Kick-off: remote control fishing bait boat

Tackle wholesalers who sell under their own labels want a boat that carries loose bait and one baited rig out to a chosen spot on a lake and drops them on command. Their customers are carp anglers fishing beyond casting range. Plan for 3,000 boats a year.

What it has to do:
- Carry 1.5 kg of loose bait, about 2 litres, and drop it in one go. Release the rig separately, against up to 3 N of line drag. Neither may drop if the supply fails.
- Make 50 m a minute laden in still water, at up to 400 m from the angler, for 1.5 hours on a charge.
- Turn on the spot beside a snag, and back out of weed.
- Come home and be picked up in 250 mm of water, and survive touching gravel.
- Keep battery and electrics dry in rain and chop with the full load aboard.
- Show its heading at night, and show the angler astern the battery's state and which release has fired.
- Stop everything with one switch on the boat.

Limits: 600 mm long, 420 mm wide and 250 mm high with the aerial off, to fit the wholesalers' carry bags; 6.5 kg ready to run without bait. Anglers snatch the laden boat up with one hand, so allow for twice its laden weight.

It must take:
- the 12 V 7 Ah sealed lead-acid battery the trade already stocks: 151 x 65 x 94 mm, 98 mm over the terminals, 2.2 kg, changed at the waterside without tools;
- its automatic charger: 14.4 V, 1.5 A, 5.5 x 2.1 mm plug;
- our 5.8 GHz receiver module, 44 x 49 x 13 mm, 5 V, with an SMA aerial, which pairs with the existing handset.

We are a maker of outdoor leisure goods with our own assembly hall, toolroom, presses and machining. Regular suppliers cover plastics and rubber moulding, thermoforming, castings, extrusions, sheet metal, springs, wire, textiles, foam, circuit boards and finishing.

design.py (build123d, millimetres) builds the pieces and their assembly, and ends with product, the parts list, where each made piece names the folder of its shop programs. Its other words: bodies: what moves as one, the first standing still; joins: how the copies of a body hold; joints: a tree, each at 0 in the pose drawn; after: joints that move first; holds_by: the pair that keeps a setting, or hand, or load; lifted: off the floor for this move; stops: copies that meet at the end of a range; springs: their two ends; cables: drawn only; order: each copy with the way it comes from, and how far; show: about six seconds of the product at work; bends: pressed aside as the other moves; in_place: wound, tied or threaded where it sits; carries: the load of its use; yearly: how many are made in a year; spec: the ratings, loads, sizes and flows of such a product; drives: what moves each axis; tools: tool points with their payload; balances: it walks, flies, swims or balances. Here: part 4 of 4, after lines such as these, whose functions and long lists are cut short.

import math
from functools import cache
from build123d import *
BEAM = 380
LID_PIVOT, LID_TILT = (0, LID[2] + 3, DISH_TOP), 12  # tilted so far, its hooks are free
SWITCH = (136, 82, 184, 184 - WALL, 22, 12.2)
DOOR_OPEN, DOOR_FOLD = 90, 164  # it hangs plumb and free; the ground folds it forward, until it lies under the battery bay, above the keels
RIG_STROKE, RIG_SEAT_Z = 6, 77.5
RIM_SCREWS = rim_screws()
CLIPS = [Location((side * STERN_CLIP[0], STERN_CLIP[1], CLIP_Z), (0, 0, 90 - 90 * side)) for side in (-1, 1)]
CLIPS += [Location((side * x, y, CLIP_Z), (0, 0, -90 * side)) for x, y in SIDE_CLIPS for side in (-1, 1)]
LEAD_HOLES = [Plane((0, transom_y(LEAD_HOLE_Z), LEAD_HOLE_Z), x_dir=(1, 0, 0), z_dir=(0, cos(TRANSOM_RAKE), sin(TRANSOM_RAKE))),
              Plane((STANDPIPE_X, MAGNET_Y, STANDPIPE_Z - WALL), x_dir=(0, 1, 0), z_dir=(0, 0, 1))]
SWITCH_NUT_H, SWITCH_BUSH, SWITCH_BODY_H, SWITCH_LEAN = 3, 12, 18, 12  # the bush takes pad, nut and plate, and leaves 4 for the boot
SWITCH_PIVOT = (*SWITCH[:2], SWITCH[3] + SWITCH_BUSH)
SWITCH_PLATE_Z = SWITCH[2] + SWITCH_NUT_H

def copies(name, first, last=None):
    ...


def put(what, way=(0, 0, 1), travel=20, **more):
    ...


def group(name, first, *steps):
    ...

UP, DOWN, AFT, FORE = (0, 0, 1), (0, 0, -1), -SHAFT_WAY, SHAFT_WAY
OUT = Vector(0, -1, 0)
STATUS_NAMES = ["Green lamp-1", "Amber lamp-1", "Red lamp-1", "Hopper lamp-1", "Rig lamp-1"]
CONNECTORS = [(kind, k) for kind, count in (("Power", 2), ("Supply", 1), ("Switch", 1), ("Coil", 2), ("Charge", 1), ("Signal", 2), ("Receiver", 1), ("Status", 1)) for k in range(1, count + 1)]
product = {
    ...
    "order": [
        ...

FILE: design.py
        group("release", "Release housing-1", put("Lift tab-1", (0, 1, 0), 12), put("@rig pin", UP, 50), put("Rig spring-1", UP, 40), put("Solenoid coil-1", UP, 30)),
        put("Lead seal-1", -LEAD_HOLES[0].z_dir, 8), put("@release", DOWN, 40), put(copies("Release screw", 1, 2), DOWN),
        group("door", "Hopper door-1", put(copies("Keeper grommet", 1, 2)), put(copies("Keeper eyelet", 1, 2), DOWN), put("Keeper-1"), put(copies("Keeper screw", 1, 2), DOWN),
              put("Kick pad-1"), put("Hinge rod-1", (1, 0, 0), 145), put("Hinge block-1", (-1, 0, 0), 25), put("Hinge block-2", (1, 0, 0), 25)),
        put("@door", DOWN, 70), put(copies("Hinge screw", 1, 4), DOWN),
        put("Board box-1", UP, 60), put(copies("Box screw", 1, 2), UP, 55),
        group("main board", "Main board-1", put([f"{kind} header-{k}" for kind, k in CONNECTORS])),
        put("@main board", UP, 50), put(copies("Board screw", 1, 4), UP, 50),
        put(["Receiver-1", "Battery socket-1", "Fuse holder-1"], UP, 50), put(copies("Receiver screw", 1, 2) + copies("Holder screw", 1, 3), UP, 50),
        put(copies("Battery pad", 1, 2), UP, 80), group("battery", "Battery-1", put("Battery handle-1", UP, 55), put(copies("Terminal boot", 1, 2), OUT, 12)), put("@battery", UP, 80),
        put("Battery strap-1", UP, 90), put(copies("Cradle washer", 1, 2), UP, 90), put(copies("Cradle screw", 1, 2), UP, 90), put(["Fuse-1", "Battery plug-1"], UP, 30),
        put(["Hull seal-1", "Well seal-1"]),
        group("status strip", "Status board-1", put(STATUS_NAMES, OUT, 10), put("Status header-2", -OUT, 10)),
        *[group(f"headlamp {n}", f"Headlamp lens-{n}", put(f"Headlamp-{n}", (0, -1, 0))) for n in (1, 2)],
        group("knob", "Catch knob-1", put("Catch insert-1", DOWN, 10)),
        group("lid", "Battery lid-1", put("Catch seal-1"), put("@knob", UP, 30)),
        group("deck", "Deck-1",
              put(copies("Strap bracket", 1, 2)), put(copies("Bracket screw", 1, 4), UP, 30), put(copies("Bracket washer", 1, 4), DOWN, 90), put(copies("Bracket nut", 1, 4), DOWN, 90),
              put("@status strip", -OUT, 12), put("Status plug-2", -OUT, 10), put(copies("Stern lamp", 1, 2), -OUT, 16),
              put("@headlamp 1", (0, 1, 0)), put("@headlamp 2", (0, 1, 0)),
              {"put": ["Switch body-1", "Switch lever-1"], "path": [[0, 0, -SWITCH_BUSH - 0.3], [0, 4.2, -20], [0, 0, -70]]},
              *[{"put": [f"Switch {part}-1"], "path": [[0, 0, SWITCH_PIVOT[2] - z + 0.2], [0, -5, 24]]} for part, z in (("nut", SWITCH[2]), ("plate", SWITCH_PLATE_Z))],
              put("Switch boot-1", UP, 40),
              put("Antenna socket-1", DOWN, 80), put("Antenna nut-1"), put("Blanking cap-1"),
              put("Charge socket-1"), put("Charge socket nut-1", DOWN),
              put("Vent-1"), put("Vent nut-1", DOWN), put(copies("Cable clip", 1, len(CLIPS)), DOWN), put(copies("Clip screw", 1, len(CLIPS)), DOWN),
              put("Lid seal-1", UP, 30), put("@lid", UP, 50, turn={"at": list(LID_PIVOT), "axis": [1, 0, 0], "angle": LID_TILT}),
              put("Catch arm-1", DOWN), put("Catch washer-1", DOWN), put("Catch screw-1", DOWN)),
        # the deck lies upside down on a cloth, stern to stern with the hull, while all plugs go on, their leads are laid in the notches, and the box is shut
        put([f"{kind} plug-{k}" for kind, k in CONNECTORS], UP, 40), put("Box lid-1", UP, 30), put(copies("Box lid screw", 1, 2)),
        put("@deck", UP, 80), put(copies("Hull screw", 1, len(RIM_SCREWS)), DOWN, 130), put(copies("Well screw", 1, 4), UP, 80),
        put(copies("Weed guard", 1, 2), DOWN, 60), put(copies("Guard screw", 1, 8), DOWN, 40), put(copies("Nozzle", 1, 2), AFT), put(copies("Nozzle screw", 1, 4), AFT),
        # each of the strap's ends is folded into an eye and box-stitched over its tail on the bench; the bars go through the eyes
        group("strap", "Strap-1", {"put": copies("Eye seam", 1, 2), "in_place": "threaded"}),
        put("@strap", UP, 80), put(copies("Strap bar", 1, 2), (-1, 0, 0), 45), put(copies("Bar clip", 1, 4)),
        put(["Antenna plug-1", "Antenna sleeve-1", "Antenna whip-1"]),
    ],
    "show": [
        {"move": {"power switch": 2 * SWITCH_LEAN}, "light": True, "seconds": 0.5},
        {"move": {"port propeller": -1440, "starboard propeller": 1440}, "seconds": 2, "steady": True},
        {"move": {"hopper door": DOOR_OPEN}, "seconds": 0.8},
        {"move": {"rig release": RIG_STROKE}, "seconds": 0.4},
        {"move": {"rig release": 0}, "seconds": 0.3},
        {"move": {"port propeller": -2520, "starboard propeller": 360}, "seconds": 1.5, "steady": True},
        {"move": {"hopper door": 0}, "seconds": 0.8},
    ],
    "spec": {
        "size": [BEAM, 540, None], "grams": 5500, "volts": 12, "watts": 34, "run_hours": 1.5,
        "loads": [{"on": "Strap bar-1", "newtons": 140, "way": [0, 0.87, 0.5]}, {"on": "Strap bar-2", "newtons": 140, "way": [0, -0.87, 0.5]}],  # the laden boat, snatched up by its strap
    },
}
